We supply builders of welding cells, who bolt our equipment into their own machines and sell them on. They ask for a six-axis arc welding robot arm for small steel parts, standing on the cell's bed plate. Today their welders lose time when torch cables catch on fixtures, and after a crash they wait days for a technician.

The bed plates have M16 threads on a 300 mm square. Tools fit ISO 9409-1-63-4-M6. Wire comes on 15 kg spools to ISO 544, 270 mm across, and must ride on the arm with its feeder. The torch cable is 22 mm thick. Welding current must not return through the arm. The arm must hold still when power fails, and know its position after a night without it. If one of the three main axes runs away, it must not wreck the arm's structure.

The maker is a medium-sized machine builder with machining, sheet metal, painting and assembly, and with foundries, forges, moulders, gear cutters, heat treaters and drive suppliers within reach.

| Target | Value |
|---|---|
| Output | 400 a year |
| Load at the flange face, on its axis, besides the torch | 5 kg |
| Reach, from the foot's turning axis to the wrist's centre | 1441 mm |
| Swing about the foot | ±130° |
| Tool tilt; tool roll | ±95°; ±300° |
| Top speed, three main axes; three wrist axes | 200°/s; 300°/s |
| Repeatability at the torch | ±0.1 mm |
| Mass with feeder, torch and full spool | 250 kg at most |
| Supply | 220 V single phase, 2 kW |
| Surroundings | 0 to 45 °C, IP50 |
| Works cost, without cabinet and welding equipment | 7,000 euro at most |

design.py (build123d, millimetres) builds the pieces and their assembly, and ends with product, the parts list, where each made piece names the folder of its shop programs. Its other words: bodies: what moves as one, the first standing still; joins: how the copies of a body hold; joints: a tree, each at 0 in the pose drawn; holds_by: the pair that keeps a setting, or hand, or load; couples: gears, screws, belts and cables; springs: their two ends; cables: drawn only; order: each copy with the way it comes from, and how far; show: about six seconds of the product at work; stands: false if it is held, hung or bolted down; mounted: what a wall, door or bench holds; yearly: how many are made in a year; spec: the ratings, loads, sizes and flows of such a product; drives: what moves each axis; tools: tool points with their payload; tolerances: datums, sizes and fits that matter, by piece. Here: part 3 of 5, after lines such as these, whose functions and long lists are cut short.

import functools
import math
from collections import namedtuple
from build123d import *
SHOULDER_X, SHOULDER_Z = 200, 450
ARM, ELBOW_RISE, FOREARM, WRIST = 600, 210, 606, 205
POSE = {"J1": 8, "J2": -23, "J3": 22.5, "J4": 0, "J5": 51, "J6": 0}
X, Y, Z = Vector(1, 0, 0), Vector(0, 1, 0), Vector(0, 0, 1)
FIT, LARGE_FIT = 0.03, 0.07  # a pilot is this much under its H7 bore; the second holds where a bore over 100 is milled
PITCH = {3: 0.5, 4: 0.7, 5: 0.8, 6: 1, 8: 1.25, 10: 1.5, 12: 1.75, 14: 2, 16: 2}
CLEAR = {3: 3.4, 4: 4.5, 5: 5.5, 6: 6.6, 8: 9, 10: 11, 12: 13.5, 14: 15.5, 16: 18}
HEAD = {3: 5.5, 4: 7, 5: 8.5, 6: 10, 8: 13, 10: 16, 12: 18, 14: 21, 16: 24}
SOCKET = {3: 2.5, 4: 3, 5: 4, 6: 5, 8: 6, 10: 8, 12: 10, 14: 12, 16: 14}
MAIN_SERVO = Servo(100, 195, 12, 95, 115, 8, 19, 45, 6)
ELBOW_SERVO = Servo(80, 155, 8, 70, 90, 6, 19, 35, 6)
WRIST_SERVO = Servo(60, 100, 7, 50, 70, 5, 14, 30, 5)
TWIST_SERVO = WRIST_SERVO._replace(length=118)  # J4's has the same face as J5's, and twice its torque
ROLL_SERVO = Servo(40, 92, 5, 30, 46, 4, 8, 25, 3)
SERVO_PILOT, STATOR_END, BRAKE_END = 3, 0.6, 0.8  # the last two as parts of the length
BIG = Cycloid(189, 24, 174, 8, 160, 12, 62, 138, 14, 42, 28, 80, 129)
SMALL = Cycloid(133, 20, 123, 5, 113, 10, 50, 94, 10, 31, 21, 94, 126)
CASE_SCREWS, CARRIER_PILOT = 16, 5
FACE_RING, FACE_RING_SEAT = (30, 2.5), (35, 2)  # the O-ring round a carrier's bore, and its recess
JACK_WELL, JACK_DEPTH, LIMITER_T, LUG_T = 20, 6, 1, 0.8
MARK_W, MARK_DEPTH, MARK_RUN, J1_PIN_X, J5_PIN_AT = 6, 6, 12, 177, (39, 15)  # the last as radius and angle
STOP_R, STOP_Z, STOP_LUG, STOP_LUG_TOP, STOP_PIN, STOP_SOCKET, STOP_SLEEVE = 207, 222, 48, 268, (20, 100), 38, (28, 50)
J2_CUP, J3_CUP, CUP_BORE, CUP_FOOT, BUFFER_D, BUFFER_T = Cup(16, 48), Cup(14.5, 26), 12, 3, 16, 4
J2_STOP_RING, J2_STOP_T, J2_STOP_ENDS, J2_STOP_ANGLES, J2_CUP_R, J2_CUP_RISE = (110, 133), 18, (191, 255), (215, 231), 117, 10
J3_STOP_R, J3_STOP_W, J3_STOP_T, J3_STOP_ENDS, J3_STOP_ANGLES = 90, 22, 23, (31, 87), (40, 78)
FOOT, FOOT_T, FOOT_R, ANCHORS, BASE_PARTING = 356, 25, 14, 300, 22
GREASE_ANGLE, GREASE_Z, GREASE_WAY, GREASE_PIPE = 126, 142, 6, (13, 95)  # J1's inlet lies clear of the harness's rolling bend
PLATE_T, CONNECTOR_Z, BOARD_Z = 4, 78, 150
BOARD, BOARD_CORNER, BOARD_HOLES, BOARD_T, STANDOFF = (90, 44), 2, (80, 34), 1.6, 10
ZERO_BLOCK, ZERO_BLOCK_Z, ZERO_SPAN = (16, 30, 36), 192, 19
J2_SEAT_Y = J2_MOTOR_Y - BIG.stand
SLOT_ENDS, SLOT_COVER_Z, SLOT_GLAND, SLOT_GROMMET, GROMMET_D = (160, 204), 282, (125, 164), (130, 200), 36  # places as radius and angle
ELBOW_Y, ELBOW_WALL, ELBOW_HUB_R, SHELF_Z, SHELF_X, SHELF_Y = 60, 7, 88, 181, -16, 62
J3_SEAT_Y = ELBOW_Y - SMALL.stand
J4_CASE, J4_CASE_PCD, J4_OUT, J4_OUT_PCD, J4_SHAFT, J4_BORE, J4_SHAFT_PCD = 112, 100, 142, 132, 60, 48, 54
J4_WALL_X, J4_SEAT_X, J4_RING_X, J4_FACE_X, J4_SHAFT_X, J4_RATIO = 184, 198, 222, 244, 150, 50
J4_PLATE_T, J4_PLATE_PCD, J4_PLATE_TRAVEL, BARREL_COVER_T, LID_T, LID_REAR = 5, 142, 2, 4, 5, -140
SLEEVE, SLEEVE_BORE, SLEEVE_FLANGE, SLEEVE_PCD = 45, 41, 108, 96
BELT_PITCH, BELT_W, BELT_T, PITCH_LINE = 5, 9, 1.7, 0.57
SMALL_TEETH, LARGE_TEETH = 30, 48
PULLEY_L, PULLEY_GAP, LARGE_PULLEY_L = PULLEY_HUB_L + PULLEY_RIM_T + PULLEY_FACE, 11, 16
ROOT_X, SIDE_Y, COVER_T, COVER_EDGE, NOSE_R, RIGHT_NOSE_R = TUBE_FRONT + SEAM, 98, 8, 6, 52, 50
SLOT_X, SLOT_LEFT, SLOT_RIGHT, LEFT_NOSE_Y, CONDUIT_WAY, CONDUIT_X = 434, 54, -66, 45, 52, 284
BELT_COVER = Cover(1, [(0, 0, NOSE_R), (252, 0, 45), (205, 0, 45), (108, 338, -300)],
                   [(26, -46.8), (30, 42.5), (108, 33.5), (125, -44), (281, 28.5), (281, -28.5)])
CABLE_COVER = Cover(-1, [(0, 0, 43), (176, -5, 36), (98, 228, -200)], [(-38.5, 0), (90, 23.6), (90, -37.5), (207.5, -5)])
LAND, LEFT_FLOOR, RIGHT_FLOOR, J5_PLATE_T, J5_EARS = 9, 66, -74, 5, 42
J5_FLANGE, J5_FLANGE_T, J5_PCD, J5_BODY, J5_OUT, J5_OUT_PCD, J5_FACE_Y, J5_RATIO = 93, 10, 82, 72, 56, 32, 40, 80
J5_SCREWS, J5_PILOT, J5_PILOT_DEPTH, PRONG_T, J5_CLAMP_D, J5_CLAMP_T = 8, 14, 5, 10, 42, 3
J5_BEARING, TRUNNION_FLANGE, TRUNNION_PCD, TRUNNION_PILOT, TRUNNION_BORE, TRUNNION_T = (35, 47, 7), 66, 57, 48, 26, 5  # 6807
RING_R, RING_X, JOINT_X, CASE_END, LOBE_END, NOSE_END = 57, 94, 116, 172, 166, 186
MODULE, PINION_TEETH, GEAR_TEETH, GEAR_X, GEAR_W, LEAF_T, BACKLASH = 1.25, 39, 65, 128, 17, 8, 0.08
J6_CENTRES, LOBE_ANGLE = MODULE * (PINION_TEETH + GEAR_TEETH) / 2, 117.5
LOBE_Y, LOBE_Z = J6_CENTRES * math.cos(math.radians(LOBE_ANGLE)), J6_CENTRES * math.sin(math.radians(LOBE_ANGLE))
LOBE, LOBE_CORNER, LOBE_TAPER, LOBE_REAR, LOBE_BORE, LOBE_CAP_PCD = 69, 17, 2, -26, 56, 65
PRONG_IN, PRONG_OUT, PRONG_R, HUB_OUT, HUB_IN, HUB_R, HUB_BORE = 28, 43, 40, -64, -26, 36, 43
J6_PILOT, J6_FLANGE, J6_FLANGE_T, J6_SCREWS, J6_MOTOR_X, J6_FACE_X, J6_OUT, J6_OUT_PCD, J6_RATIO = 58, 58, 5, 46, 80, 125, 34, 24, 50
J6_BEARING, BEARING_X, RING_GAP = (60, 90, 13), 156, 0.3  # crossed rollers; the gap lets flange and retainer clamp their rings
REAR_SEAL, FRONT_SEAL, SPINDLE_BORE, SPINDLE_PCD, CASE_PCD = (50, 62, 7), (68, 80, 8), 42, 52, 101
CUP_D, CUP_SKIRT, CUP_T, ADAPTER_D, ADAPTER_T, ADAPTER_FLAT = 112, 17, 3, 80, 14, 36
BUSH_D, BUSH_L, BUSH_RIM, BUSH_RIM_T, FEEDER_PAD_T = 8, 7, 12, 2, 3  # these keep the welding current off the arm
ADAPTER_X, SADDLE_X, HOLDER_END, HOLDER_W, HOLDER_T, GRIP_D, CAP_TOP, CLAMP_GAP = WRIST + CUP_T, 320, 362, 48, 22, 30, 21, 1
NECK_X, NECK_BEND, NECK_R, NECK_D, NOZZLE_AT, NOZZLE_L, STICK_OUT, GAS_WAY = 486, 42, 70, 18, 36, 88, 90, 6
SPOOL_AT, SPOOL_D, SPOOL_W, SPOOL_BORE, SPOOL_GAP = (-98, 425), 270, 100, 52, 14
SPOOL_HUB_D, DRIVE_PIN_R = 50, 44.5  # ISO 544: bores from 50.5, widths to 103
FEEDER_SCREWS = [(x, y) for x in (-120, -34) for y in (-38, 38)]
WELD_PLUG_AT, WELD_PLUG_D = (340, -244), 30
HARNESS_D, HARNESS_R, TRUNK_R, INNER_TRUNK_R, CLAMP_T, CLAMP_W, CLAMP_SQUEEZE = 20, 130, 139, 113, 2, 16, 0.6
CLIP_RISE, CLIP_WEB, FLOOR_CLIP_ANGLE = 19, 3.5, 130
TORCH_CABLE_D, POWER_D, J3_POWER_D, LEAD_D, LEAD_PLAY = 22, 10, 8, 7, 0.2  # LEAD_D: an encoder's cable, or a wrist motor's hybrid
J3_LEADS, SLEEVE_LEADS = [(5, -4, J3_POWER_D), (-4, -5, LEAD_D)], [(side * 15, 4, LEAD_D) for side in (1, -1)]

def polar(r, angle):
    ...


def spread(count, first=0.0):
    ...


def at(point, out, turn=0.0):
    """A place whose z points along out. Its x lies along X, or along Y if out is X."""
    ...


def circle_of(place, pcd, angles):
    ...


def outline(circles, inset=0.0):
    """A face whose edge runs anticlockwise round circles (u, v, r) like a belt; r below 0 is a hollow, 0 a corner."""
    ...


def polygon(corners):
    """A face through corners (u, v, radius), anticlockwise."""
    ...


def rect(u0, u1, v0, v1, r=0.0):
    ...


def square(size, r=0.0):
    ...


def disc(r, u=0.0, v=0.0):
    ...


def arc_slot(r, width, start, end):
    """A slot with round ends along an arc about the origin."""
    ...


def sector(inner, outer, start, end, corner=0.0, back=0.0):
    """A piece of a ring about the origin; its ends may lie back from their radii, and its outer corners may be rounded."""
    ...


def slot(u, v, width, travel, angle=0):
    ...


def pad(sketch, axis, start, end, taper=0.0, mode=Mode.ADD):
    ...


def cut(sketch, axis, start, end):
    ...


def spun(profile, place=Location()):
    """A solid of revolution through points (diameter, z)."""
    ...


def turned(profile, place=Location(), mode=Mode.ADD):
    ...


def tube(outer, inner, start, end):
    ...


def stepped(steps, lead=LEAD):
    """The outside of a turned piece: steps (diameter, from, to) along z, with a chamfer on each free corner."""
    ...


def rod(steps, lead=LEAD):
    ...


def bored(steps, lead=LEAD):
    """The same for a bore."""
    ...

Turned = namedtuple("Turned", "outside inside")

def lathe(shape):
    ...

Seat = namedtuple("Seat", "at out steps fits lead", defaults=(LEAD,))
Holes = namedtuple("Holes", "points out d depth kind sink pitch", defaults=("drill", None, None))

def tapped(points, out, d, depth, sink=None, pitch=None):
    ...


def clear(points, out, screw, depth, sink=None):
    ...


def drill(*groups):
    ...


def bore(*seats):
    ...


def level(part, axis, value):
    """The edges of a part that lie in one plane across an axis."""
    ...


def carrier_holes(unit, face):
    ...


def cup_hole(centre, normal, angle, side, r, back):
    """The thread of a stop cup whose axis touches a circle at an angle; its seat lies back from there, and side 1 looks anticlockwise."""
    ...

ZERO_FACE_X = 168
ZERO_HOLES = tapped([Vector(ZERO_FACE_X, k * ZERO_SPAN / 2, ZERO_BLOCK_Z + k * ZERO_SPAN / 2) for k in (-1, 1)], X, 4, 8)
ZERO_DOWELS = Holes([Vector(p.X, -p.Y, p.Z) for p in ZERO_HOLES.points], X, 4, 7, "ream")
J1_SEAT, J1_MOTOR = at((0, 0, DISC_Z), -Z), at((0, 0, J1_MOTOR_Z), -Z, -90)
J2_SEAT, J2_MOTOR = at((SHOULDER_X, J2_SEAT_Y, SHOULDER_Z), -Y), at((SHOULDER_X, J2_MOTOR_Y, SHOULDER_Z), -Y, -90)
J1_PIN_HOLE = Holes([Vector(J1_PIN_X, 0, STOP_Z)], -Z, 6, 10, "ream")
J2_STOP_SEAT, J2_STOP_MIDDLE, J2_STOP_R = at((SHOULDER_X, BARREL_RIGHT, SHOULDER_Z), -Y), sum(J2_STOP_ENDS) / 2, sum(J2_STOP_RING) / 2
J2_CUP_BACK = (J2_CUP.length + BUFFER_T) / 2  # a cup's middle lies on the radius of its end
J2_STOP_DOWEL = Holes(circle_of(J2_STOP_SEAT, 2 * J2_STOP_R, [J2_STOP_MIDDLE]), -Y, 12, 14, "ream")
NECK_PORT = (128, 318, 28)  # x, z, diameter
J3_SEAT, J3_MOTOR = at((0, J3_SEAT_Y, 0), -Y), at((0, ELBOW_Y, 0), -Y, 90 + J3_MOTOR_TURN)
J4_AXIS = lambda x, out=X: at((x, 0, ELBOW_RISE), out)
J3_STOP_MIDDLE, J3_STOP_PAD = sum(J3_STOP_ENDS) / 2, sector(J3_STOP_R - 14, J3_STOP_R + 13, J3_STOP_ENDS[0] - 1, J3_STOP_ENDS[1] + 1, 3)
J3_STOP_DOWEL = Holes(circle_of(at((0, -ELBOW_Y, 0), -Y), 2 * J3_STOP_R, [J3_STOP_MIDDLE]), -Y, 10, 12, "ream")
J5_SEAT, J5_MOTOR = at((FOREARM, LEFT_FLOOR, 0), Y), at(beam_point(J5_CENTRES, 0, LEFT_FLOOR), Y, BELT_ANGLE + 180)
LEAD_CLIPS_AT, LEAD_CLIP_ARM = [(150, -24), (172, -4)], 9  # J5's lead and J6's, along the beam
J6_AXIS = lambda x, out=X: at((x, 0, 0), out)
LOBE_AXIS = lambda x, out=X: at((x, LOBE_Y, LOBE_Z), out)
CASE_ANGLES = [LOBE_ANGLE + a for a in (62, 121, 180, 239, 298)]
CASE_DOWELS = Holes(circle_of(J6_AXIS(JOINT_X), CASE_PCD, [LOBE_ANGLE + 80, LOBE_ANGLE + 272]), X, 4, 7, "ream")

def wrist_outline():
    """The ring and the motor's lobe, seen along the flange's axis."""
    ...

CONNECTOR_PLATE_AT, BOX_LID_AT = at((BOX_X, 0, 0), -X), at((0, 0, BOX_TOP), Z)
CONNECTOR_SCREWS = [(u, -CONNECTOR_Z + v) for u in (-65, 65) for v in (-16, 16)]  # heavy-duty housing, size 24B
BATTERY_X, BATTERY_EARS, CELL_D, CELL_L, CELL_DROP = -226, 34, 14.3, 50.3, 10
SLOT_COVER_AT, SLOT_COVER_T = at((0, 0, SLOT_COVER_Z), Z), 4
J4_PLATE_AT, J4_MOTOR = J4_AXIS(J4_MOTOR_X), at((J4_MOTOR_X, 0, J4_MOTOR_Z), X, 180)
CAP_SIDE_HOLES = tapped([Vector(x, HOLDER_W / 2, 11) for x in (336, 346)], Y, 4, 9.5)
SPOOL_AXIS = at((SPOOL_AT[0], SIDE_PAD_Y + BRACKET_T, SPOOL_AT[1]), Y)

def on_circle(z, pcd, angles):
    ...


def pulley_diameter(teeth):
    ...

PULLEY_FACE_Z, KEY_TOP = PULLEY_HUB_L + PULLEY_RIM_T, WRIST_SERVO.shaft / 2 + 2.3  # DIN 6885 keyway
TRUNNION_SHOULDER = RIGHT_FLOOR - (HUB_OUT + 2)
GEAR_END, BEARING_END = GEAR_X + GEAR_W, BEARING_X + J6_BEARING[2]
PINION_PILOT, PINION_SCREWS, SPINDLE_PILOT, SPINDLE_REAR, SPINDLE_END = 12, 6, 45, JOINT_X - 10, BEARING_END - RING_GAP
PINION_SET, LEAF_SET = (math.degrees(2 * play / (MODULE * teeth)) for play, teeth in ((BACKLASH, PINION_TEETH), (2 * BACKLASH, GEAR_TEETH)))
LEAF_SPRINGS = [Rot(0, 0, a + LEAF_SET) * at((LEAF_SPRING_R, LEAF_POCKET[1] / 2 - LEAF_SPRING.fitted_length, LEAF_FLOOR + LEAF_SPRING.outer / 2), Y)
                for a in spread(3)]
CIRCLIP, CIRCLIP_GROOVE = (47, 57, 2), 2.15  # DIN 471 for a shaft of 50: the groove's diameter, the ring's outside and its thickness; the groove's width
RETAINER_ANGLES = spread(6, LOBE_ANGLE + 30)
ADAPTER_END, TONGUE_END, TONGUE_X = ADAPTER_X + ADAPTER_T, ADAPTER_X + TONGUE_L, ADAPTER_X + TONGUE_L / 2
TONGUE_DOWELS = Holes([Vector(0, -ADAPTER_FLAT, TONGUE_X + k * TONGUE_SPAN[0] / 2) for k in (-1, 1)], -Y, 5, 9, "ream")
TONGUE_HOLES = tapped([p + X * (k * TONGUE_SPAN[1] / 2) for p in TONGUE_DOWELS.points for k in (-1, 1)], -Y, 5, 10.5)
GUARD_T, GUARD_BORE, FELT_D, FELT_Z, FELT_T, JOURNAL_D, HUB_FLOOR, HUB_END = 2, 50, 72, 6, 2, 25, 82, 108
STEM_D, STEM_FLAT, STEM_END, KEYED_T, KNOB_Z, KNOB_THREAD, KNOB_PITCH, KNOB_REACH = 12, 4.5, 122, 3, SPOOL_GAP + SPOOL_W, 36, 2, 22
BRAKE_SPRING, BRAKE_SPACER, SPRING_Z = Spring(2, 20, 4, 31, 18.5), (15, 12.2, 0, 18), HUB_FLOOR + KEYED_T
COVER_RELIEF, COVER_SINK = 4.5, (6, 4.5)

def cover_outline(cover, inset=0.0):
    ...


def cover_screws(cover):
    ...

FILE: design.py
def dished(edge, relief, screws):
    with BuildPart() as p:
        extrude(edge, COVER_T, dir=Z)
        fillet(level(p, "Z", COVER_T), COVER_EDGE)
        extrude(relief, COVER_RELIEF, dir=Z, mode=Mode.SUBTRACT)
        drill(screws)
    return p.part


def side_cover(cover):
    return dished(cover_outline(cover), cover_outline(cover, LAND), cover_screws(cover))


def make_belt_cover():
    return side_cover(BELT_COVER)


def make_cable_cover():
    return side_cover(CABLE_COVER)


LOBE_CAP_AT, LOBE_CAP_EDGE, LOBE_CAP_RELIEF = LOBE_AXIS(LOBE_REAR, -X), square(59, 11), square(45, 12)
LOBE_CAP_SCREWS = clear(on_circle(COVER_T, LOBE_CAP_PCD, spread(4, 45)), Z, 3, COVER_T, COVER_SINK)


def make_lobe_cap():
    return dished(LOBE_CAP_EDGE, LOBE_CAP_RELIEF, LOBE_CAP_SCREWS)


GEAR_ROOM, PINION_ROOM, ROOM_END = 86, Pos(LOBE_Y, LOBE_Z) * square(J6_FLANGE + 1, 6), GEAR_END + 2
CASE_BEARING_SEAT = Seat((CASE_END, 0, 0), X, [(J6_BEARING[1], CASE_END - BEARING_X), (GEAR_ROOM, CASE_END - ROOM_END + 1)], (J6_BEARING[1],))
CASE_SCREWS_IN = clear(circle_of(J6_AXIS(CASE_END), CASE_PCD, CASE_ANGLES), X, 4, CASE_END - JOINT_X + 1, (8, 29))
CASE_PINS = Holes(CASE_DOWELS.points, -X, 4.05, 7)
RETAINER_HOLES = tapped(circle_of(J6_AXIS(CASE_END), CASE_PCD, RETAINER_ANGLES), X, 4, 10)
J6_GREASE = tapped(circle_of(LOBE_AXIS(LOBE_END), J6_OUT_PCD, [LOBE_ANGLE]), X, 10, LOBE_END - ROOM_END + 2, (16, 3), 1)


def make_gear_case():
    """It holds the gears' grease; its joint face and the retainer's get a liquid gasket"""
    with BuildPart() as p:
        pad(wrist_outline(), "X", JOINT_X, LOBE_END)
        pad(disc(RING_R), "X", JOINT_X, CASE_END)
        cut(disc(GEAR_ROOM / 2), "X", JOINT_X, ROOM_END)
        cut(PINION_ROOM, "X", JOINT_X, ROOM_END)
        bore(CASE_BEARING_SEAT)
        drill(CASE_SCREWS_IN, CASE_PINS, RETAINER_HOLES, J6_GREASE)
    return p.part


HOLDER_X, HOLDER_BOTTOM = ADAPTER_X + 0.5, -ADAPTER_FLAT - HOLDER_T
HOLDER_SIDE = [(HOLDER_X, HOLDER_BOTTOM, 0), (HOLDER_END, HOLDER_BOTTOM, 6), (HOLDER_END, -CLAMP_GAP / 2, 0), (SADDLE_X, -CLAMP_GAP / 2, 0),
               (SADDLE_X, -ADAPTER_FLAT, 9), (HOLDER_X, -ADAPTER_FLAT, 0)]
CLAMP_SCREWS = [(x, y) for x in (SADDLE_X + 6, HOLDER_END - 6) for y in (-19.5, 19.5)]
HOLDER_SCREWS = clear([Vector(p.Z, p.X, HOLDER_BOTTOM) for p in TONGUE_HOLES.points], -Z, 5, HOLDER_T + 1, (9, 6))
HOLDER_PINS = Holes([Vector(p.Z, p.X, HOLDER_BOTTOM) for p in TONGUE_DOWELS.points], -Z, 5.02, HOLDER_T + 1, "ream")
TORCH_KEY = Holes([Vector((SADDLE_X + HOLDER_END) / 2, 0, -GRIP_D / 2)], Z, 5, 15, "ream")  # a dowel here fixes the torch's roll
SADDLE_HOLES = tapped([Vector(x, y, -CLAMP_GAP / 2) for x, y in CLAMP_SCREWS], Z, 4, 15)
CAP_SCREWS = clear([Vector(x, y, CAP_TOP) for x, y in CLAMP_SCREWS], Z, 4, CAP_TOP + 1)


def make_torch_holder():
    with BuildPart() as p:
        pad(polygon(HOLDER_SIDE), "Y", -HOLDER_W / 2, HOLDER_W / 2)
        cut(disc(GRIP_D / 2), "X", SADDLE_X, HOLDER_END)
        drill(HOLDER_SCREWS, HOLDER_PINS, SADDLE_HOLES, TORCH_KEY)
    return p.part


def make_torch_clamp():
    with BuildPart() as p:
        pad(rect(-HOLDER_W / 2, HOLDER_W / 2, CLAMP_GAP / 2, CAP_TOP), "X", SADDLE_X, HOLDER_END)
        cut(disc(GRIP_D / 2), "X", SADDLE_X, HOLDER_END)
        drill(CAP_SCREWS, CAP_SIDE_HOLES)
    return p.part


ZERO_AT = at((ZERO_FACE_X, 0, ZERO_BLOCK_Z), X)
ZERO_OUTLINE = rect(-ZERO_BLOCK[1] / 2, ZERO_BLOCK[1] / 2, -ZERO_BLOCK[2] / 2, ZERO_BLOCK[2] / 2, 4)
ZERO_SCREWS = clear([Vector(p.Y, p.Z - ZERO_BLOCK_Z, ZERO_BLOCK[0]) for p in ZERO_HOLES.points], Z, 4, ZERO_BLOCK[0] + 1, (8, 6))

ZERO_PINS = Holes([Vector(p.Y, p.Z - ZERO_BLOCK_Z, ZERO_BLOCK[0]) for p in ZERO_DOWELS.points], Z, 4.02, ZERO_BLOCK[0] + 1, "ream")
ZERO_PIN_HOLE = Holes([Vector(0, ZERO_BLOCK[2] / 2, J1_PIN_X - ZERO_FACE_X)], Y, J1_PIN_HOLE.d, ZERO_BLOCK[2] + 1, "ream")


def make_zero_block():
    with BuildPart() as p:
        extrude(ZERO_OUTLINE, ZERO_BLOCK[0], dir=Z)
        drill(ZERO_SCREWS, ZERO_PINS, ZERO_PIN_HOLE)
    return p.part


# both stop blocks are drawn with their middle on +y
J2_STOP_TURN, J3_STOP_TURN = J2_STOP_MIDDLE - 90, J3_STOP_MIDDLE - 90
J2_BLOCK_ANGLES, J2_BLOCK_ENDS = ([a - J2_STOP_TURN for a in angles] for angles in (J2_STOP_ANGLES, J2_STOP_ENDS))
J3_BLOCK_ANGLES, J3_BLOCK_ENDS = ([a - J3_STOP_TURN for a in angles] for angles in (J3_STOP_ANGLES, J3_STOP_ENDS))
J2_STOP_OUTLINE = sector(*J2_STOP_RING, *J2_BLOCK_ENDS, 1, J2_CUP_BACK)
J2_STOP_SCREWS = clear(on_circle(J2_STOP_T, 2 * J2_STOP_R, J2_BLOCK_ANGLES), Z, 10, J2_STOP_T + 1, (17, 11))
J2_STOP_PIN = Holes([Vector(0, J2_STOP_R, 0)], -Z, J2_STOP_DOWEL.d + 0.02, 12, "ream")
J2_CUP_HOLES = [cup_hole(Z * J2_CUP_RISE, Z, end, side, J2_CUP_R, J2_CUP_BACK) for end, side in zip(J2_BLOCK_ENDS, (-1, 1))]


def make_j2_stop():
    with BuildPart() as p:
        extrude(J2_STOP_OUTLINE, J2_STOP_T, dir=Z)
        drill(J2_STOP_SCREWS, J2_STOP_PIN, *J2_CUP_HOLES)
    return p.part


J3_STOP_OUTLINE = sector(J3_STOP_R - J3_STOP_W / 2, J3_STOP_R + J3_STOP_W / 2, *J3_BLOCK_ENDS, 1)
J3_STOP_SCREWS = clear(on_circle(J3_STOP_T, 2 * J3_STOP_R, J3_BLOCK_ANGLES), Z, 10, J3_STOP_T + 1, (17, 11))
J3_STOP_PIN = Holes([Vector(0, J3_STOP_R, 0)], -Z, J3_STOP_DOWEL.d + 0.02, 10, "ream")


def make_j3_stop():
    with BuildPart() as p:
        extrude(J3_STOP_OUTLINE, J3_STOP_T, dir=Z)
        drill(J3_STOP_SCREWS, J3_STOP_PIN)
    return p.part


def make_battery_board():
    with BuildPart() as p:
        with BuildSketch():
            RectangleRounded(*BOARD, BOARD_CORNER)
            with GridLocations(*BOARD_HOLES, 2, 2):
                Circle(1.6, mode=Mode.SUBTRACT)
        extrude(amount=BOARD_T)
    return p.part


# ================================================================ bought units
RUN = 0.1  # play on the diameter inside a bought unit


def solid_of(profile):
    with BuildPart() as p:
        turned(profile)
    return p.part


def unit_taps(points, out, d, depth):
    """Tapped holes of a bought unit, in the form that product lists them."""
    return [{"male": False, "d": d, "pitch": PITCH[d], "from": list(p), "to": list(p - out * depth)} for p in points]


def sink_holes(points, out, d, depth):
    add([spun(tube(d, 0, 0, -depth), at(p, out)) for p in points], mode=Mode.SUBTRACT)


def servo_section(s):
    """A square frame, notched at the corners so that a key reaches the screws."""
    inner = s.pcd / 2 / math.sqrt(2) - HEAD[s.screw] / 2 - 0.6
    return square(s.frame, 2) - [Rot(0, 0, a) * rect(inner, s.frame, inner, s.frame, HEAD[s.screw] / 2) for a in spread(4)]


@functools.cache
def make_servo_stator(s):
    end = -STATOR_END * s.length
    with BuildPart() as p:
        extrude(square(s.frame, s.frame / 12), s.flange, dir=-Z)
        pad(servo_section(s), "Z", -s.flange, end)
        turned(tube(s.pilot - FIT, 0, 0, SERVO_PILOT - 0.2))
        turned([(0, SERVO_PILOT), (s.shaft + 1 + RUN, SERVO_PILOT), (s.shaft + 1 + RUN, -s.flange - 2), (0.55 * s.frame, -s.flange - 2), (0.55 * s.frame, end),
                (0, end)], mode=Mode.SUBTRACT)
        sink_holes(on_circle(0, s.pcd, spread(4, 45)), Z, CLEAR[s.screw], s.flange)
    return p.part


@functools.cache
def make_servo_brake(s):
    start, end = -STATOR_END * s.length, -BRAKE_END * s.length
    with BuildPart() as p:
        pad(servo_section(s), "Z", start, end)
        turned(tube(s.shaft + 1 + RUN, 0, start, end), mode=Mode.SUBTRACT)
        turned(tube(0.62 * s.frame, 0, end + 4, end + 8.4), mode=Mode.SUBTRACT)
    return p.part


# a wrist motor's plug: its body, its nose, and the height and reach of the neck that clamps the lead
PLUG_BODY, PLUG_NOSE, PLUG_RISE, PLUG_REACH = (24, 22, 15), (14, 18, 6), 5, 20


def socket_of(s):
    """J4's is on the side, under the feeder plate. J5's and J6's are in the rear face: the lead follows the one motor out of its window,
    and the other's plug lies under the lobe cap."""
    if s == TWIST_SERVO:
        return at((s.frame / 2, 0, -BRAKE_END * s.length - 9.5), X, 90)
    return at((0, 0, -s.length), -Z, 14 if s == ROLL_SERVO else 0)


@functools.cache
def make_small_plug():
    """One keyed plug for power, brake and encoder of a wrist motor, locked by two captive screws; the lead leaves along x."""
    (length, width, height), (u, v) = PLUG_BODY, (size / 2 for size in PLUG_NOSE[:2])
    with BuildPart() as p:
        pad(polygon([(-u, -v, 0), (u, -v, 0), (u, v - 3, 0), (u - 3, v, 0), (-u, v, 0)]), "Z", -PLUG_NOSE[2], 0)
        extrude(rect(-length / 2, length / 2, -width / 2, width / 2, 3), height, dir=Z)
        turned(rod([(2 * PLUG_RISE - 0.2, length / 2 - 1, PLUG_REACH)]), at((0, 0, PLUG_RISE), X))
        sink_holes([Vector(k * (length / 2 - 3), k * (width / 2 - 3), height) for k in (-1, 1)], Z, 4, 2)
    return p.part


@functools.cache
def make_servo_encoder(s):
    start, d, half = -BRAKE_END * s.length, min(0.86 * s.frame, s.pcd - HEAD[s.screw] - 1), max(0.15 * s.frame, PLUG_BODY[1] / 2)
    with BuildPart() as p:
        turned(tube(d, 0, start, -s.length))
        fillet(level(p, "Z", -s.length), s.frame / 10)
        pad(rect(0, s.frame / 2, -half, half, 1), "Z", start, s.frame / 12 - s.length)
        turned(tube(0.55 * s.frame, 0, start, start - 9), mode=Mode.SUBTRACT)
        if s.shaft <= 14:
            add(socket_of(s) * make_small_plug(), mode=Mode.SUBTRACT)
    return p.part


def shaft_key(s):
    pad(slot(0, s.reach / 2 + 4, s.key, s.reach - 12 - s.key, 90), "X", 0, s.shaft / 2 + 0.4 * s.key)


@functools.cache
def make_servo_rotor(s):
    stator, brake, journal = -STATOR_END * s.length, -BRAKE_END * s.length, s.shaft + 1
    with BuildPart() as p:
        lathe(Turned(stepped([(0.48 * s.frame, brake - 6, brake - 4), (journal, brake - 4, brake + 4.2), (0.6 * s.frame, brake + 4.2, brake + 8.2),
                              (journal, brake + 8.2, stator + 0.1),
                              (0.55 * s.frame - 1, stator + 0.1, -s.flange - 2.1), (journal, -s.flange - 2.1, SERVO_PILOT),
                              (s.shaft - 0.01, SERVO_PILOT, s.reach)], 0.3), None))
        shaft_key(s)
        if s.shaft > 14:
            sink_holes([Vector(0, 0, s.reach)], Z, 6, 18)
    return p.part


def make_motor_plug():
    """An angled M23 socket with its plug; the cable leaves along x."""
    with BuildPart() as p:
        extrude(square(26, 3), 3, dir=Z)
        turned(tube(21, 0, 3, 20))
        turned(rod([(22, -11, 14), (26, 14, 30), (20, 30, 46)], 1.5), at((0, 0, 18), X))
        sink_holes([Vector(46, 0, 18)], X, POWER_D + LEAD_PLAY, 6)
    return p.part


SOCKET_RISE, SOCKET_REACH, CONNECTOR_L = ELBOW_RISE - SHELF_Z - LID_T, 32, 38


def make_wrist_connector():
    """An angled M17 socket with its plug; the cable leaves along x."""
    with BuildPart() as p:
        turned([(0, -8), (16, -8), (16, 0), (20, 0), (20, 3), (15, 3), (15, SOCKET_RISE), (0, SOCKET_RISE)])
        turned(rod([(16, -8, 10), (20, 10, 22), (14, 22, SOCKET_REACH)], 1), at((0, 0, SOCKET_RISE), X))
    return p.part


def make_elbow_connector():
    """A straight M40 socket with the harness's plug."""
    with BuildPart() as p:
        turned(rod([(32, -6, 0), (38, 0, 12), (46, 12, 30), (40, 30, CONNECTOR_L)], 1))
        extrude(hexagon(41), 6, dir=Z)
    return p.part


def plug_places(s, motor, turns):
    return [motor * at((s.frame / 2, 0, -z * s.length), X, turn) for z, turn in zip((STATOR_END - 0.09, BRAKE_END + 0.09), turns)]


O_RING, O_GROOVE = 2.5, (2, 3.4)  # cord; depth and width of its groove


@functools.cache
def make_cycloid_case(u):
    groove, body = -u.spigot / 2, u.body - LARGE_FIT
    with BuildPart() as p:
        turned([(u.carrier + RUN, -u.spigot), (body - 1, -u.spigot), (body, 0.5 - u.spigot), (body, groove - O_GROOVE[1] / 2),
                (u.body - 2 * O_GROOVE[0], groove - O_GROOVE[1] / 2),
                (u.body - 2 * O_GROOVE[0], groove + O_GROOVE[1] / 2), (body, groove + O_GROOVE[1] / 2), (body, 0), (u.flange, 0), (u.flange, u.thick),
                (body, u.thick), (body, u.face - 8),
                (u.carrier + RUN, u.face - 8), (u.carrier + RUN, u.thick + 4), (u.carrier + 8.6, u.thick + 4), (u.carrier + 8.6, 2), (u.carrier + RUN, 2)])
        sink_holes(on_circle(0, u.pcd, spread(CASE_SCREWS)), -Z, CLEAR[u.screw], u.thick)
    return p.part


def carrier_taps(u):
    return carrier_holes(u, Pos(0, 0, u.face)), Z, u.out_screw, 1.6 * u.out_screw


@functools.cache
def make_cycloid_carrier(u):
    """The output, with its two lobed discs and the planet gears of its two crankshafts."""
    hub, crank, rear, middle = u.carrier - (FIT if u is BIG else LARGE_FIT), 0.26 * u.carrier, -u.spigot - 2, u.thick / 2 + 3
    with BuildPart() as p:
        lathe(Turned(stepped([(hub, rear, 2.1), (u.carrier + 8, 2.1, middle - 0.5), (hub, middle - 0.5, middle + 0.5),
                              (u.carrier + 8, middle + 0.5, u.thick + 3.9), (hub, u.thick + 3.9, u.face)]),
                     bored([(26, rear, u.face)])))
        for x in (-crank, crank):
            turned(rod([(2 * crank - 22.6, rear - 10, rear - 2), (16, rear - 2, rear + 1)]), Pos(x, 0, 0))
        sink_holes(*carrier_taps(u))
    return p.part


def input_end(u):
    return u.stand - u.spigot - 4


@functools.cache
def make_input_gear(u, s, seal):
    with BuildPart() as p:
        lathe(Turned(stepped([(seal[0], SERVO_PILOT + 0.5, s.reach + 6), (22, s.reach + 6, input_end(u))], 1),
                     bored([(s.shaft, SERVO_PILOT + 0.5, s.reach), (CLEAR[6], s.reach, input_end(u))])))
        cut(rect(0, s.shaft / 2 + 2.8, -s.key / 2, s.key / 2), "Z", 0, s.reach)
    return p.part


@functools.cache
def make_o_ring(u):
    with BuildPart() as p:
        Torus(u.body / 2 - O_GROOVE[0] + O_RING / 2, O_RING / 2)
    return p.part


def make_face_ring():
    with BuildPart() as p:
        Torus(sum(FACE_RING) / 2, FACE_RING[1] / 2)
    return p.part


@functools.cache
def make_lip_seal(shaft, outer, width):
    return solid_of([(outer, 0), (outer, width), (outer - 3, width), (outer - 3, 1.5), (shaft + 4, 1.5), (shaft + 4, width - 1), (shaft + 1.5, width - 1),
                     (shaft - 0.4, width - 2.5), (shaft + 1.5, 2), (shaft + 1.5, 0)])


def make_dust_seal():
    return solid_of([(312, 0), (320, 0), (320, 3.6), (316, 4), (319, 7), (317, 7), (312, 3.6)])


def vee_ring(outer, inner, start, end, way):
    """A ring of a crossed-roller bearing: way 1 has its ridge outside, -1 has its groove inside."""
    middle, d = (start + end) / 2, outer if way > 0 else inner
    race = [(d, start), (d, middle - 3), (d + 6, middle), (d, middle + 3), (d, end)]
    return race + [(inner if way > 0 else outer, z) for z in (end, start)]


# strain-wave units: the J4 and J6 units carry their link's x as their z
J4_CASE_TAPS = on_circle(J4_SEAT_X, J4_CASE_PCD, spread(12, 15)), -Z, 5, 13
J4_SHAFT_TAPS = on_circle(J4_SHAFT_X, J4_SHAFT_PCD, spread(4, 45)), -Z, 3, 7


def make_j4_circular_spline():
    with BuildPart() as p:
        lathe(Turned(stepped([(J4_CASE - FIT, J4_SEAT_X, J4_RING_X - 0.2)]),
                     bored([(J4_SHAFT + RUN, J4_SEAT_X, J4_SEAT_X + 8), (84.4, J4_SEAT_X + 8, J4_RING_X - 0.2)], 0.2)))
        turned(vee_ring(104, 84.4, J4_RING_X - 0.2, J4_FACE_X - 6, 1))
        sink_holes(*J4_CASE_TAPS)
    return p.part


def make_j4_flexspline():
    with BuildPart() as p:
        turned(vee_ring(J4_OUT - LARGE_FIT, 104 + RUN, J4_RING_X - 0.2, J4_FACE_X - 6, -1))
        cut(disc(J4_OUT), "Z", J4_RING_X - 1, J4_RING_X)
        turned([(J4_OUT - LARGE_FIT, J4_FACE_X - 6), (J4_OUT - LARGE_FIT, J4_FACE_X), (J4_SHAFT + RUN, J4_FACE_X), (J4_SHAFT + RUN, J4_FACE_X - 5.8),
                (82, J4_FACE_X - 5.8), (82, J4_SEAT_X + 9), (84, J4_SEAT_X + 9),
                (84, J4_FACE_X - 5.8), (105, J4_FACE_X - 5.8), (105, J4_FACE_X - 6)])
        sink_holes(on_circle(J4_FACE_X, J4_OUT_PCD, spread(12, 15)), Z, CLEAR[5], J4_FACE_X - J4_RING_X)
    return p.part


def make_j4_wave_generator():
    with BuildPart() as p:
        lathe(Turned(stepped([(J4_SHAFT - FIT, J4_SHAFT_X, J4_SEAT_X + 8.1), (81.8, J4_SEAT_X + 8.1, J4_SEAT_X + 20),
                              (J4_SHAFT - FIT, J4_SEAT_X + 20, J4_FACE_X)]), bored([(J4_BORE, J4_SHAFT_X, J4_FACE_X)])))
        sink_holes(*J4_SHAFT_TAPS)
    return p.part


J5_OUT_TAPS = on_circle(J5_FACE_Y - LEFT_FLOOR, J5_OUT_PCD, spread(J5_SCREWS)), -Z, 6, 9


def make_j5_circular_spline():
    low = LEFT_NOSE_Y + 1 - LEFT_FLOOR
    with BuildPart() as p:
        turned(vee_ring(J5_BODY - FIT, J5_OUT + RUN, low, -4, -1))
        turned([(J5_OUT + RUN, -4), (J5_BODY - FIT, -4), (J5_BODY - FIT, 0), (J5_FLANGE, 0), (J5_FLANGE, J5_FLANGE_T), (20 + RUN, J5_FLANGE_T), (20 + RUN, 2),
                (J5_OUT + RUN, 2)])
        sink_holes(on_circle(0, J5_PCD, spread(J5_SCREWS, 22.5)), -Z, CLEAR[5], J5_FLANGE_T)
    return p.part


def make_j5_flexspline():
    low, face = LEFT_NOSE_Y + 1 - LEFT_FLOOR, J5_FACE_Y - LEFT_FLOOR
    with BuildPart() as p:
        turned(stepped([(J5_OUT - FIT, face, 1.8)]) + [(J5_OUT - 2, 1.8), (J5_OUT - 2, -8), (0, -8), (0, face)])
        turned(vee_ring(J5_OUT - FIT, J5_OUT - 2, low, -4, 1))
        sink_holes(*J5_OUT_TAPS)
        sink_holes([Z * face], -Z, J5_PILOT, J5_PILOT_DEPTH)
    return p.part


def make_j5_wave_generator():
    with BuildPart() as p:
        lathe(Turned(stepped([(J5_OUT - 2.2, -7.9, 1.9), (20, 1.9, J5_FLANGE_T + 0.5),
                              (WRIST_SERVO.shaft - 0.01, J5_FLANGE_T + 0.5, WRIST_SERVO.reach)], 0.3), None))
        shaft_key(WRIST_SERVO)
    return p.part


J6_MOTOR_TAPS = on_circle(J6_MOTOR_X, ROLL_SERVO.pcd, spread(4, 45)), -Z, 4, 9
J6_OUT_TAPS = on_circle(J6_FACE_X, J6_OUT_PCD, spread(PINION_SCREWS)), Z, 4, 9


def make_j6_circular_spline():
    with BuildPart() as p:
        lathe(Turned(stepped([(53, J6_MOTOR_X, JOINT_X - 8), (J6_PILOT - FIT, JOINT_X - 8, JOINT_X)]),
                     bored([(ROLL_SERVO.pilot, J6_MOTOR_X, J6_MOTOR_X + 14), (J6_OUT + RUN, J6_MOTOR_X + 14, JOINT_X)], 0.2)))
        pad(square(J6_FLANGE, 6) - disc((J6_OUT + RUN) / 2), "Z", JOINT_X, JOINT_X + J6_FLANGE_T)
        turned(vee_ring(J6_OUT + RUN, 0, JOINT_X - 8, JOINT_X, 1), mode=Mode.SUBTRACT)
        sink_holes(on_circle(JOINT_X, J6_SCREWS * math.sqrt(2), spread(4, 45)), -Z, CLEAR[4], J6_FLANGE_T)
        sink_holes(*J6_MOTOR_TAPS)
    return p.part


def make_j6_flexspline():
    with BuildPart() as p:
        turned(stepped([(J6_OUT, J6_MOTOR_X + 15, J6_FACE_X), (PINION_PILOT - 0.01, J6_FACE_X, J6_FACE_X + 6)], 0.3) + [(0, J6_FACE_X + 6), (0, JOINT_X - 10),
                (32.4, JOINT_X - 10), (32.4, J6_MOTOR_X + 15)])
        turned(vee_ring(J6_OUT, 20, JOINT_X - 8, JOINT_X, 1))
        sink_holes(*J6_OUT_TAPS)
    return p.part


def make_j6_wave_generator():
    with BuildPart() as p:
        lathe(Turned(stepped([(16, J6_MOTOR_X + 6, J6_MOTOR_X + 15), (32.2, J6_MOTOR_X + 15, JOINT_X - 10.1)], 0.3),
                     bored([(ROLL_SERVO.shaft, J6_MOTOR_X + 6, JOINT_X - 10.1)], 0.3)))
        cut(rect(0, ROLL_SERVO.shaft / 2 + 1.4, -ROLL_SERVO.key / 2, ROLL_SERVO.key / 2), "Z", J6_MOTOR_X, JOINT_X)
    return p.part


def make_bearing_ring(size, way):
    bore_d, outer, width = size
    race = (bore_d + outer) / 2 - 3
    return solid_of(vee_ring(race, bore_d, 0, width, 1) if way > 0 else vee_ring(outer, race + RUN, 0, width, -1))


def make_belt(teeth, centres):
    """From the driven pulley at the origin to the motor's along x; its teeth are left out"""
    circles = [(0, 0, pulley_diameter(teeth) / 2), (centres, 0, pulley_diameter(SMALL_TEETH) / 2)]
    with BuildPart() as p:
        extrude(outline(circles, -BELT_T), BELT_W, dir=Z)
        extrude(outline(circles), BELT_W, dir=Z, mode=Mode.SUBTRACT)
    return p.part


def hexagon(across):
    return polygon([(*polar(across / math.sqrt(3), a), 0) for a in spread(6)])


@functools.cache
def make_cap_screw(d, length):
    """ISO 4762."""
    with BuildPart() as p:
        turned([(0, -length), (d - 1, -length), (d, 0.5 - length), (d, 0), (HEAD[d], 0), (HEAD[d], 0.9 * d), (HEAD[d] - 0.2 * d, d), (0, d)])
        cut(hexagon(SOCKET[d]), "Z", 0.45 * d, d)
    return p.part


def make_anchor_bolt():
    """Drawn down to the floor; the 24 mm that stand in the cell's bed plate are left out"""
    return make_cap_screw(16, FOOT_T + 1)


def make_set_screw(d, length):
    """ISO 4026."""
    with BuildPart() as p:
        turned([(0, -length), (d - 1, -length), (d, 0.5 - length), (d, 0), (0, 0)])
        cut(hexagon(d / 2), "Z", -d / 2, 0)
    return p.part


WASHERS = {12: (24, 13, 0, 2.5), 16: (30, 17, 0, 3)}


def make_washer(d):
    """ISO 7089."""
    return solid_of(tube(*WASHERS[d]))


def make_lock_nut():
    """ISO 7040 M12."""
    with BuildPart() as p:
        extrude(hexagon(18), 10.8, dir=Z)
        turned([(0, 10.8), (16.9, 10.8), (14.4, 14.4), (0, 14.4)])
        cut(disc(STEM_D / 2), "Z", 0, 14.4)
    return p.part


def make_circlip():
    """DIN 471; its lugs are left out"""
    with BuildPart() as p:
        extrude(sector(CIRCLIP[0] / 2, CIRCLIP[1] / 2, 5, 355), CIRCLIP[2], dir=Z)
    return p.part


def make_dowel(d, length):
    """ISO 2338."""
    return solid_of(rod([(d, 0, length)], d / 10))


def make_insulating_bush():
    return solid_of([(6.2, -BUSH_L), (BUSH_D, -BUSH_L), (BUSH_D, 0), (BUSH_RIM, 0), (BUSH_RIM, BUSH_RIM_T), (6.2, BUSH_RIM_T)])


def make_limiter(holes, screw, length):
    """A flanged steel sleeve that takes a screw's preload in a plastic piece."""
    rim = HEAD[screw] + 2.5
    return solid_of([(CLEAR[screw], -length), (holes.d, -length), (holes.d, 0), (rim, 0), (rim, LIMITER_T), (CLEAR[screw], LIMITER_T)])


def make_standoff():
    return solid_of(tube(4.2, 3, 0, STANDOFF))


def make_grease_plug():
    """DIN 908 M10x1."""
    with BuildPart() as p:
        turned([(0, -8), (10, -8), (10, 0), (14, 0), (14, 3), (0, 3)])
        cut(hexagon(5), "Z", -2, 3)
    return p.part


def make_grease_pipe():
    """A straight extension for a grease nipple; its taper thread seals in the casting."""
    d, length = GREASE_PIPE
    with BuildPart() as p:
        turned([(5, -9), (10, -9), (10, 0), (d, 0), (d, length), (10, length), (10, length - 10), (5, length - 10)])
        pad(hexagon(d + 1) - disc(5), "Z", length - 3, length)
    return p.part


def make_earth_stud():
    with BuildPart() as p:
        turned([(0, -14), (8, -14), (8, 0), (28, 0), (26, 8), (8, 8), (8, 2), (0, 2)])
    return p.part


def make_earth_lug():
    """A toothed ring terminal; its barrel points along -x."""
    with BuildPart() as p:
        extrude(outline([(0, 0, 4.5), (-9, 0, 2.5)]) - disc(2.15), LUG_T, dir=Z)
        turned(tube(5, 0, 7, 16), at((0, 0, 2.6), -X))
    return p.part


def make_conduit_clip():
    """The conduit snaps in along x, over the screw's head."""
    with BuildPart() as p:
        pad(rect(-HARNESS_D / 2 - 2, HARNESS_D / 2 + 2, 0, CLIP_RISE + 6, 1), "X", -8, 8)
        cut(disc(HARNESS_D / 2, 0, CLIP_RISE), "X", -8, 8)
        drill(clear([Vector(0, 0, CLIP_RISE)], Z, 5, CLIP_RISE + 1, (9.5, CLIP_RISE - CLIP_WEB)))
    return p.part


def make_lead_clip():
    """A P-clip; the lead runs along x."""
    with BuildPart() as p:
        pad(rect(-4.5, LEAD_CLIP_ARM, 0, LIMITER_T), "X", -5, 5)
        pad(disc(LEAD_D / 2 + 1, LEAD_CLIP_ARM, LEAD_D / 2 + 1), "X", -5, 5)
        cut(disc(LEAD_D / 2, LEAD_CLIP_ARM, LEAD_D / 2 + 1), "X", -5, 5)
        cut(disc(CLEAR[4] / 2), "Z", 0, LIMITER_T)
    return p.part


HUB_CLIP_NUT = 7.5, 5  # across, and high with the clip's tab


def make_hub_clip():
    """The same with a clinched nut, since no spanner reaches into the wrist's hub."""
    with BuildPart() as p:
        add(make_lead_clip())
        pad(disc(HUB_CLIP_NUT[0] / 2) - disc(2), "Z", 0, HUB_CLIP_NUT[1])
    return p.part


GLAND_THREAD_L, GLAND_H, GUIDE_H = 8, 26, 40


def ways(leads, start, end):
    for u, v, d in leads:
        cut(disc((d + LEAD_PLAY) / 2, u, v), "Z", start, end)


def make_gland(thread, size, height, leads, trunk=0):
    """It grips the leads; in one with a trunk, that cable's sheath ends halfway up."""
    with BuildPart() as p:
        turned([(0, -GLAND_THREAD_L), (thread, -GLAND_THREAD_L), (thread, 0), (size - 4, 0), (size - 4, 0.3 * height), (size, 0.3 * height),
                (size, 0.8 * height), (size - 5, height), (0, height)])
        extrude(hexagon(0.9 * size), 0.17 * height, dir=Z)
        ways(leads, height, height / 2 if trunk else -GLAND_THREAD_L)
        ways([(0, 0, trunk)] if trunk else [], height / 2, -GLAND_THREAD_L)
    return p.part


INLET_RISE, INLET_DROP = 6, 24


def make_wire_inlet():
    """The live wire enters its bell mouth well under the bracket, and the liner's coupling screws into it: neither touches steel."""
    return solid_of([(16, -INLET_DROP), (20, -INLET_DROP), (20, 0), (34, 0), (34, INLET_RISE), (12, INLET_RISE), (12, -5), (4, -5), (4, -12), (8, -19)])


def make_j1_buffer():
    """A polyurethane sleeve on the stop pin."""
    return solid_of(tube(STOP_SLEEVE[0], STOP_PIN[0] - 0.3, 0, STOP_SLEEVE[1]))


def make_buffer():
    """It is pushed into the mouth of a stop cup."""
    stem = CUP_BORE + 0.3
    return solid_of([(0, -3), (stem - 2, -3), (stem, -2), (stem, 0), (BUFFER_D, 0), (BUFFER_D, BUFFER_T - 1), (BUFFER_D - 2, BUFFER_T), (0, BUFFER_T)])


def make_hub_plug():
    return solid_of([(0, 1.5), (HUB_BORE + 3, 1.5), (HUB_BORE + 3, 0), (HUB_BORE + 0.8, 0), (HUB_BORE + 0.8, -4), (HUB_BORE - 1, -5), (HUB_BORE - 3, -5),
                     (HUB_BORE - 3, 0), (0, 0)])


def make_neck_plug():
    d = NECK_PORT[2] + 0.8
    return solid_of([(0, 0), (d - 2, 0), (d, 1), (d, 6), (d - 3, 6), (d - 3, 1.5), (0, 1.5)])


TRUNK_CLIMB = 1.6  # rise of the arm's harness in the slot, for each mm forward


def make_slot_grommet():
    """Its membrane closes round the harness, which climbs through it along x."""
    d, low = GROMMET_D + 0.3, -SLOT_COVER_T
    with BuildPart() as p:
        turned([(0, low / 2 + 0.5), (d - 4, low / 2 + 0.5), (d - 4, 1.5), (d + 5, 1.5), (d + 5, 0), (d, 0), (d, low), (d + 4, low), (d + 2, low - 1.5),
                (d - 4, low - 1.5), (d - 4, low / 2 - 0.5), (0, low / 2 - 0.5)])
        turned(tube(HARNESS_D + LEAD_PLAY, 0, -20, 20), Plane((0, 0, low / 2), z_dir=(1, 0, TRUNK_CLIMB)).location, Mode.SUBTRACT)
    return p.part


def make_sleeve_grommet():
    with BuildPart() as p:
        turned(rod([(SLEEVE_BORE + 1.6, 0, 5)]))
        ways([(0, 0, TORCH_CABLE_D), *SLEEVE_LEADS], 0, 5)
    return p.part


def make_conduit_grommet():
    d, hole = CONDUIT_WAY + 0.8, TORCH_CABLE_D + LEAD_PLAY
    return solid_of([(hole, -1.5), (d + 6, -1.5), (d + 6, 0), (d, 0), (d, 7), (d - 2, 8), (d - 4, 8), (d - 4, 0), (hole, 0)])


def make_trunnion_grommet():
    d, end = TRUNNION_BORE + 0.3, TRUNNION_SHOULDER - J5_BEARING[2] - TRUNNION_T
    return solid_of([(d + 8, 0), (d + 8, 1), (d - 2, 1), (d - 3, 0), (d - 3, end), (d - 1, end), (d, end + 1), (d, 0)])


def make_j6_grommet():
    """It keeps the torch cable off the steel where it bends into the hollow gear"""
    d = SPINDLE_BORE + 0.3
    return solid_of([(d + 6, 0), (d + 6, -3), (d + 1, -3), (d - 3, 0), (d - 3, 16), (d - 1, 16), (d, 15), (d, 0)])


def make_base_connector():
    with BuildPart() as p:
        extrude(rect(-70, 70, -22, 22, 4), 4, dir=Z)
        pad(rect(-60, 60, -21.5, 21.5, 5), "Z", 4, 29)
        pad(rect(-52, 52, -17, 17, 2), "Z", 0, -15)
        for u in (-40, 40):
            pad(rect(u - 9, u + 9, -25, 25, 2), "Z", 10, 24)
        cut(rect(-55.5, 55.5, -17, 17, 3), "Z", 12, 29)
        sink_holes([Vector(u, v + CONNECTOR_Z, 4) for u, v in CONNECTOR_SCREWS], Z, CLEAR[4], 4)
    return p.part


BATTERY_TAPS = [Vector(0, y, 0) for y in (-BATTERY_EARS, BATTERY_EARS)], Z, 3, 8


def make_battery_holder():
    with BuildPart() as p:
        extrude(rect(-CELL_D / 2 - 1.5, CELL_D / 2 + 1.5, -CELL_L / 2 - 3, CELL_L / 2 + 3, 1), CELL_DROP + 4, dir=-Z)
        extrude(rect(-6, 6, -BATTERY_EARS - 5, BATTERY_EARS + 5, 3), 9, dir=-Z)
        cut(outline([(0, -CELL_DROP, CELL_D / 2), (0, -CELL_DROP - 10, CELL_D / 2)]), "Y", -CELL_L / 2, CELL_L / 2)
        sink_holes(*BATTERY_TAPS)
    return p.part


def make_cell():
    """IEC size AA."""
    return solid_of(rod([(CELL_D, 0, CELL_L - 1.2), (5.1, CELL_L - 1.2, CELL_L)], 0.4))


LID_TOP, WIRE_Z, FEEDER_OUTLET, FEEDER_INLET = SHELF_Z + LID_T, 34, 24, -182
LID_AT, FEEDER_AT = at((0, 0, LID_TOP), Z), at((0, 0, LID_TOP + FEEDER_PAD_T), Z)
FEEDER_TAPS = [Vector(x, y, 0) for x, y in FEEDER_SCREWS], -Z, 6, 13
HOOD_TAPS, FEEDER_TOP, FEEDER_SINK = ([Vector(x, -8, 84) for x in (-86, -20)], Z, 5, 12), 124, 18
KNOB_TAP = [Vector(-2, -118, FEEDER_TOP)], Z, 8, 16


def make_feeder_drive():
    with BuildPart() as p:
        extrude(rect(-130, -22, -46, 46, 6), 15, dir=Z)
        pad(rect(-132, -4, -34, 18, 5), "Z", 12, 84)
        for x in (-96, -44):
            for z in (WIRE_Z - 4, WIRE_Z + 28):
                turned(rod([(30, 0, 14), (14, 14, 22)], 1), at((x, 18, z), Y))
        turned(rod([(16, FEEDER_INLET, -160), (22, -160, -148), (12, -148, -132), (30, -132, FEEDER_OUTLET - 12), (36, FEEDER_OUTLET - 12, FEEDER_OUTLET)], 1),
               at((0, 0, WIRE_Z), X))
        sink_holes(*FEEDER_TAPS)
        sink_holes(*HOOD_TAPS)
    return p.part


def make_feeder_cover():
    """The hood of the feed rolls, and the casing of the motor that lies across."""
    with BuildPart() as p:
        pad(rect(-100, -4, 84, FEEDER_TOP, 8), "Y", -34, 40)
        pad(rect(-32, 32, 60, FEEDER_TOP, 14), "Y", -34, -190)
        fillet(level(p, "Y", -190), 8)
        sink_holes(*KNOB_TAP)
        drill(clear([Vector(v.X, v.Y, FEEDER_TOP) for v in HOOD_TAPS[0]], Z, 5, FEEDER_TOP - 84, (9.5, FEEDER_SINK)))
    return p.part


def make_feeder_knob():
    return solid_of([(0, -12), (8, -12), (8, 0), (12, 0), (12, 14), (44, 16), (44, 24), (34, 28), (0, 28)])


# the torch's pieces carry the wrist's x as their z; the neck bends toward -y
def make_torch_body():
    with BuildPart() as p:
        lathe(Turned(stepped([(38, ADAPTER_END + 2, 262), (32, 262, 286), (24, 286, 310), (GRIP_D, 310, HOLDER_END + 4), (44, HOLDER_END + 4, 388),
                              (32, 388, 424), (42, 424, 452), (28, 452, 468), (NECK_D, 468, NECK_X)], 2),
                     [(GAS_WAY, ADAPTER_END + 2), (GAS_WAY, NECK_X)]))
        pad(rect(8, 28, -9, 9, 3), "Z", 394, 436)
        turned(rod([(12, 8, 20), (16, 20, 30)], 1), at((0, 0, 460), X))
        sink_holes([Vector(0, -GRIP_D / 2, TORCH_KEY.points[0].X)], -Y, TORCH_KEY.d + 0.02, 6)
    return p.part


def make_torch_nut(inner, across, length):
    with BuildPart() as p:
        extrude(hexagon(across) - disc(inner / 2), length, dir=Z)
        turned(rod([(1.12 * across, 0, length)], 2), mode=Mode.INTERSECT)
    return p.part


NECK_END = Pos(0, -NECK_R, NECK_X + 6) * Rot(NECK_BEND, 0, 0) * Pos(0, NECK_R, NOZZLE_AT)


def make_torch_neck():
    with BuildPart() as p:
        turned(tube(NECK_D, GAS_WAY, NECK_X, NECK_X + 6))
        revolve(Pos(0, 0, NECK_X + 6) * (disc(NECK_D / 2) - disc(GAS_WAY / 2)), Axis((0, -NECK_R, NECK_X + 6), X), NECK_BEND)
        turned(tube(NECK_D, GAS_WAY, -NOZZLE_AT, 0), NECK_END)
    return p.part


def make_gas_nozzle():
    """With the gas diffuser, the contact tip and the wire that stands out of it."""
    cone = NOZZLE_L - 22
    with BuildPart() as p:
        turned([(GAS_WAY, 0), (22, 0), (22, 18), (20, 19), (20, 36), (22, 37), (22, 42), (20, 43), (20, cone), (16, NOZZLE_L), (13, NOZZLE_L), (15, cone),
                (7, cone), (6, NOZZLE_L - 2),
                (1.6, NOZZLE_L - 2), (1.6, NOZZLE_L + STICK_OUT), (0, NOZZLE_L + STICK_OUT), (0, cone - 6), (15, cone - 6), (15, cone - 12),
                (GAS_WAY, cone - 12)])
        sink_holes(on_circle(cone, 11, spread(6)), Z, 3, 6)
    return p.part

def make_welding_plug():
    """EN 60974-12, size 35-50."""
    return solid_of(rod([(20, 0, 24), (WELD_PLUG_D, 24, 78), (13, 78, 100)], 1))


SPOOL_CORE, SPOOL_CHEEK = 150, 5


def make_spool():
    with BuildPart() as p:
        lathe(Turned(stepped([(SPOOL_D, 0, SPOOL_CHEEK), (SPOOL_CORE, SPOOL_CHEEK, SPOOL_W - SPOOL_CHEEK), (SPOOL_D, SPOOL_W - SPOOL_CHEEK, SPOOL_W)], 1),
                     bored([(SPOOL_BORE, 0, SPOOL_W)])))
        for a in spread(6):
            cut(arc_slot(57, 24, a + 18, a + 42), "Z", 0, SPOOL_W)
        cut(disc(5.25, DRIVE_PIN_R), "Z", 0, 20)
    return p.part


def make_wire_coil():
    return solid_of(tube(SPOOL_D - 44, SPOOL_CORE, SPOOL_CHEEK, SPOOL_W - SPOOL_CHEEK))


def make_spool_guard():
    rim, end = SPOOL_D + 26, SPOOL_GAP + SPOOL_W - 2
    with BuildPart() as p:
        turned([(GUARD_BORE, 0), (rim - 8, 0), (rim, 4), (rim, end), (rim - 2 * GUARD_T, end), (rim - 2 * GUARD_T, 5), (rim - 10, GUARD_T),
                (GUARD_BORE, GUARD_T)])
        cut(rect(-70, 20, -rim, -100), "Z", SPOOL_GAP + 5, end)
    return p.part


def make_brake_spacer():
    return solid_of(tube(*BRAKE_SPACER))


def make_brake_felt():
    return solid_of(tube(FELT_D, JOURNAL_D, 0, FELT_T))


# ================================================================ where things stand
BASE = Rot(0, 0, -90)
TURRET = BASE * Rot(0, 0, POSE["J1"])
LOWER = TURRET * Pos(SHOULDER_X, 0, SHOULDER_Z) * Rot(0, POSE["J2"], 0)
ELBOW = LOWER * Pos(0, 0, ARM) * Rot(0, POSE["J3"], 0)
FORE = ELBOW * Pos(0, 0, ELBOW_RISE) * Rot(POSE["J4"], 0, 0)
HAND = FORE * Pos(FOREARM, 0, 0) * Rot(0, POSE["J5"], 0)
TOOL = HAND * Rot(POSE["J6"], 0, 0)
LINKS = {"base": BASE, "turret": TURRET, "lower arm": LOWER, "elbow": ELBOW, "forearm": FORE, "wrist": HAND, "flange": TOOL}

MAIN_MOTORS = [TURRET * J1_MOTOR, TURRET * J2_MOTOR]
ELBOW_MOTOR = ELBOW * J3_MOTOR
WRIST_MOTORS = [ELBOW * J4_MOTOR, FORE * J5_MOTOR]
ROLL_MOTOR = HAND * LOBE_AXIS(J6_MOTOR_X) * Rot(0, 0, -90)
BIG_CASES, SMALL_CASE = [TURRET * J1_SEAT, TURRET * J2_SEAT], ELBOW * J3_SEAT
BIG_CARRIERS, SMALL_CARRIER = [BASE * J1_SEAT, LOWER * at((0, J2_SEAT_Y, 0), -Y)], LOWER * at((0, J3_SEAT_Y, ARM), -Y)
FACE_RINGS = [p * Pos(0, 0, u.face + FACE_RING_SEAT[1] / 2) for p, u in zip((*BIG_CARRIERS, SMALL_CARRIER), (BIG, BIG, SMALL))]
PLUGS = plug_places(MAIN_SERVO, MAIN_MOTORS[0], (180, 180)) + plug_places(MAIN_SERVO, MAIN_MOTORS[1], (90, 180)) + plug_places(ELBOW_SERVO, ELBOW_MOTOR, (0, 0))
PULLEYS = [place * Pos(0, 0, PULLEY_GAP) for place in (*WRIST_MOTORS, FORE * J5_SEAT)]
BELT_Z = PULLEY_GAP + PULLEY_FACE_Z + 1
J4_UNIT, J6_UNIT, J6_LINE, TOOL_LINE = ELBOW * J4_AXIS(0), HAND * LOBE_AXIS(0), HAND * J6_AXIS(0), TOOL * J6_AXIS(0)
# a gap of the pinion faces the gear's nearest tooth
PINION_AT = J6_UNIT * Rot(0, 0, LOBE_ANGLE + 180 - 180 / PINION_TEETH - (-LOBE_ANGLE % (360 / GEAR_TEETH)) * GEAR_TEETH / PINION_TEETH - PINION_SET)
LARGE_PULLEY_AT = ELBOW * J4_AXIS(J4_SHAFT_X - LARGE_PULLEY_L)
PANEL, SPOOL = BASE * CONNECTOR_PLATE_AT, TURRET * SPOOL_AXIS
BOARD_AT = PANEL * Pos(0, -BOARD_Z, PLATE_T - STANDOFF) * Rot(180, 0, 0)
J3_STOP_AT = ELBOW * at((0, -ELBOW_Y, 0), -Y, J3_STOP_TURN)
J5_BEARING_AT = at((0, HUB_OUT + 2, 0), Y)
J5_CLAMP_AT = HAND * at((0, J5_FACE_Y - PRONG_T, 0), Y)
MESH_SPRINGS = [TOOL_LINE * p for p in LEAF_SPRINGS]
SLOT_TOP = TURRET * SLOT_COVER_AT * Pos(0, 0, SLOT_COVER_T)
GROMMET_AT, BREAKOUT_AT = SLOT_TOP * Pos(*polar(*SLOT_GROMMET)) * Rot(0, 0, SLOT_GROMMET[1] + 90), SLOT_TOP * Pos(*polar(*SLOT_GLAND))
SMALL_PLUGS = [place * socket_of(s) for place, s in zip((*WRIST_MOTORS, ROLL_MOTOR), (TWIST_SERVO, WRIST_SERVO, ROLL_SERVO))]
J2_STOP_AT = TURRET * J2_STOP_SEAT * Rot(0, 0, J2_STOP_TURN)


def heads(frame, holes, lift=0.0):
    """The places of screws' heads over holes: in the counterbores, or lifted by what they clamp."""
    return [frame * at(p + holes.out * (lift - (holes.sink[1] if holes.sink else 0)), holes.out) for p in holes.points]


def behind(frame, points, out=-Z):
    return [frame * at(p, out) for p in points]


def motor_heads(s, motor):
    return behind(motor, on_circle(-s.flange, s.pcd, spread(4, 45)))
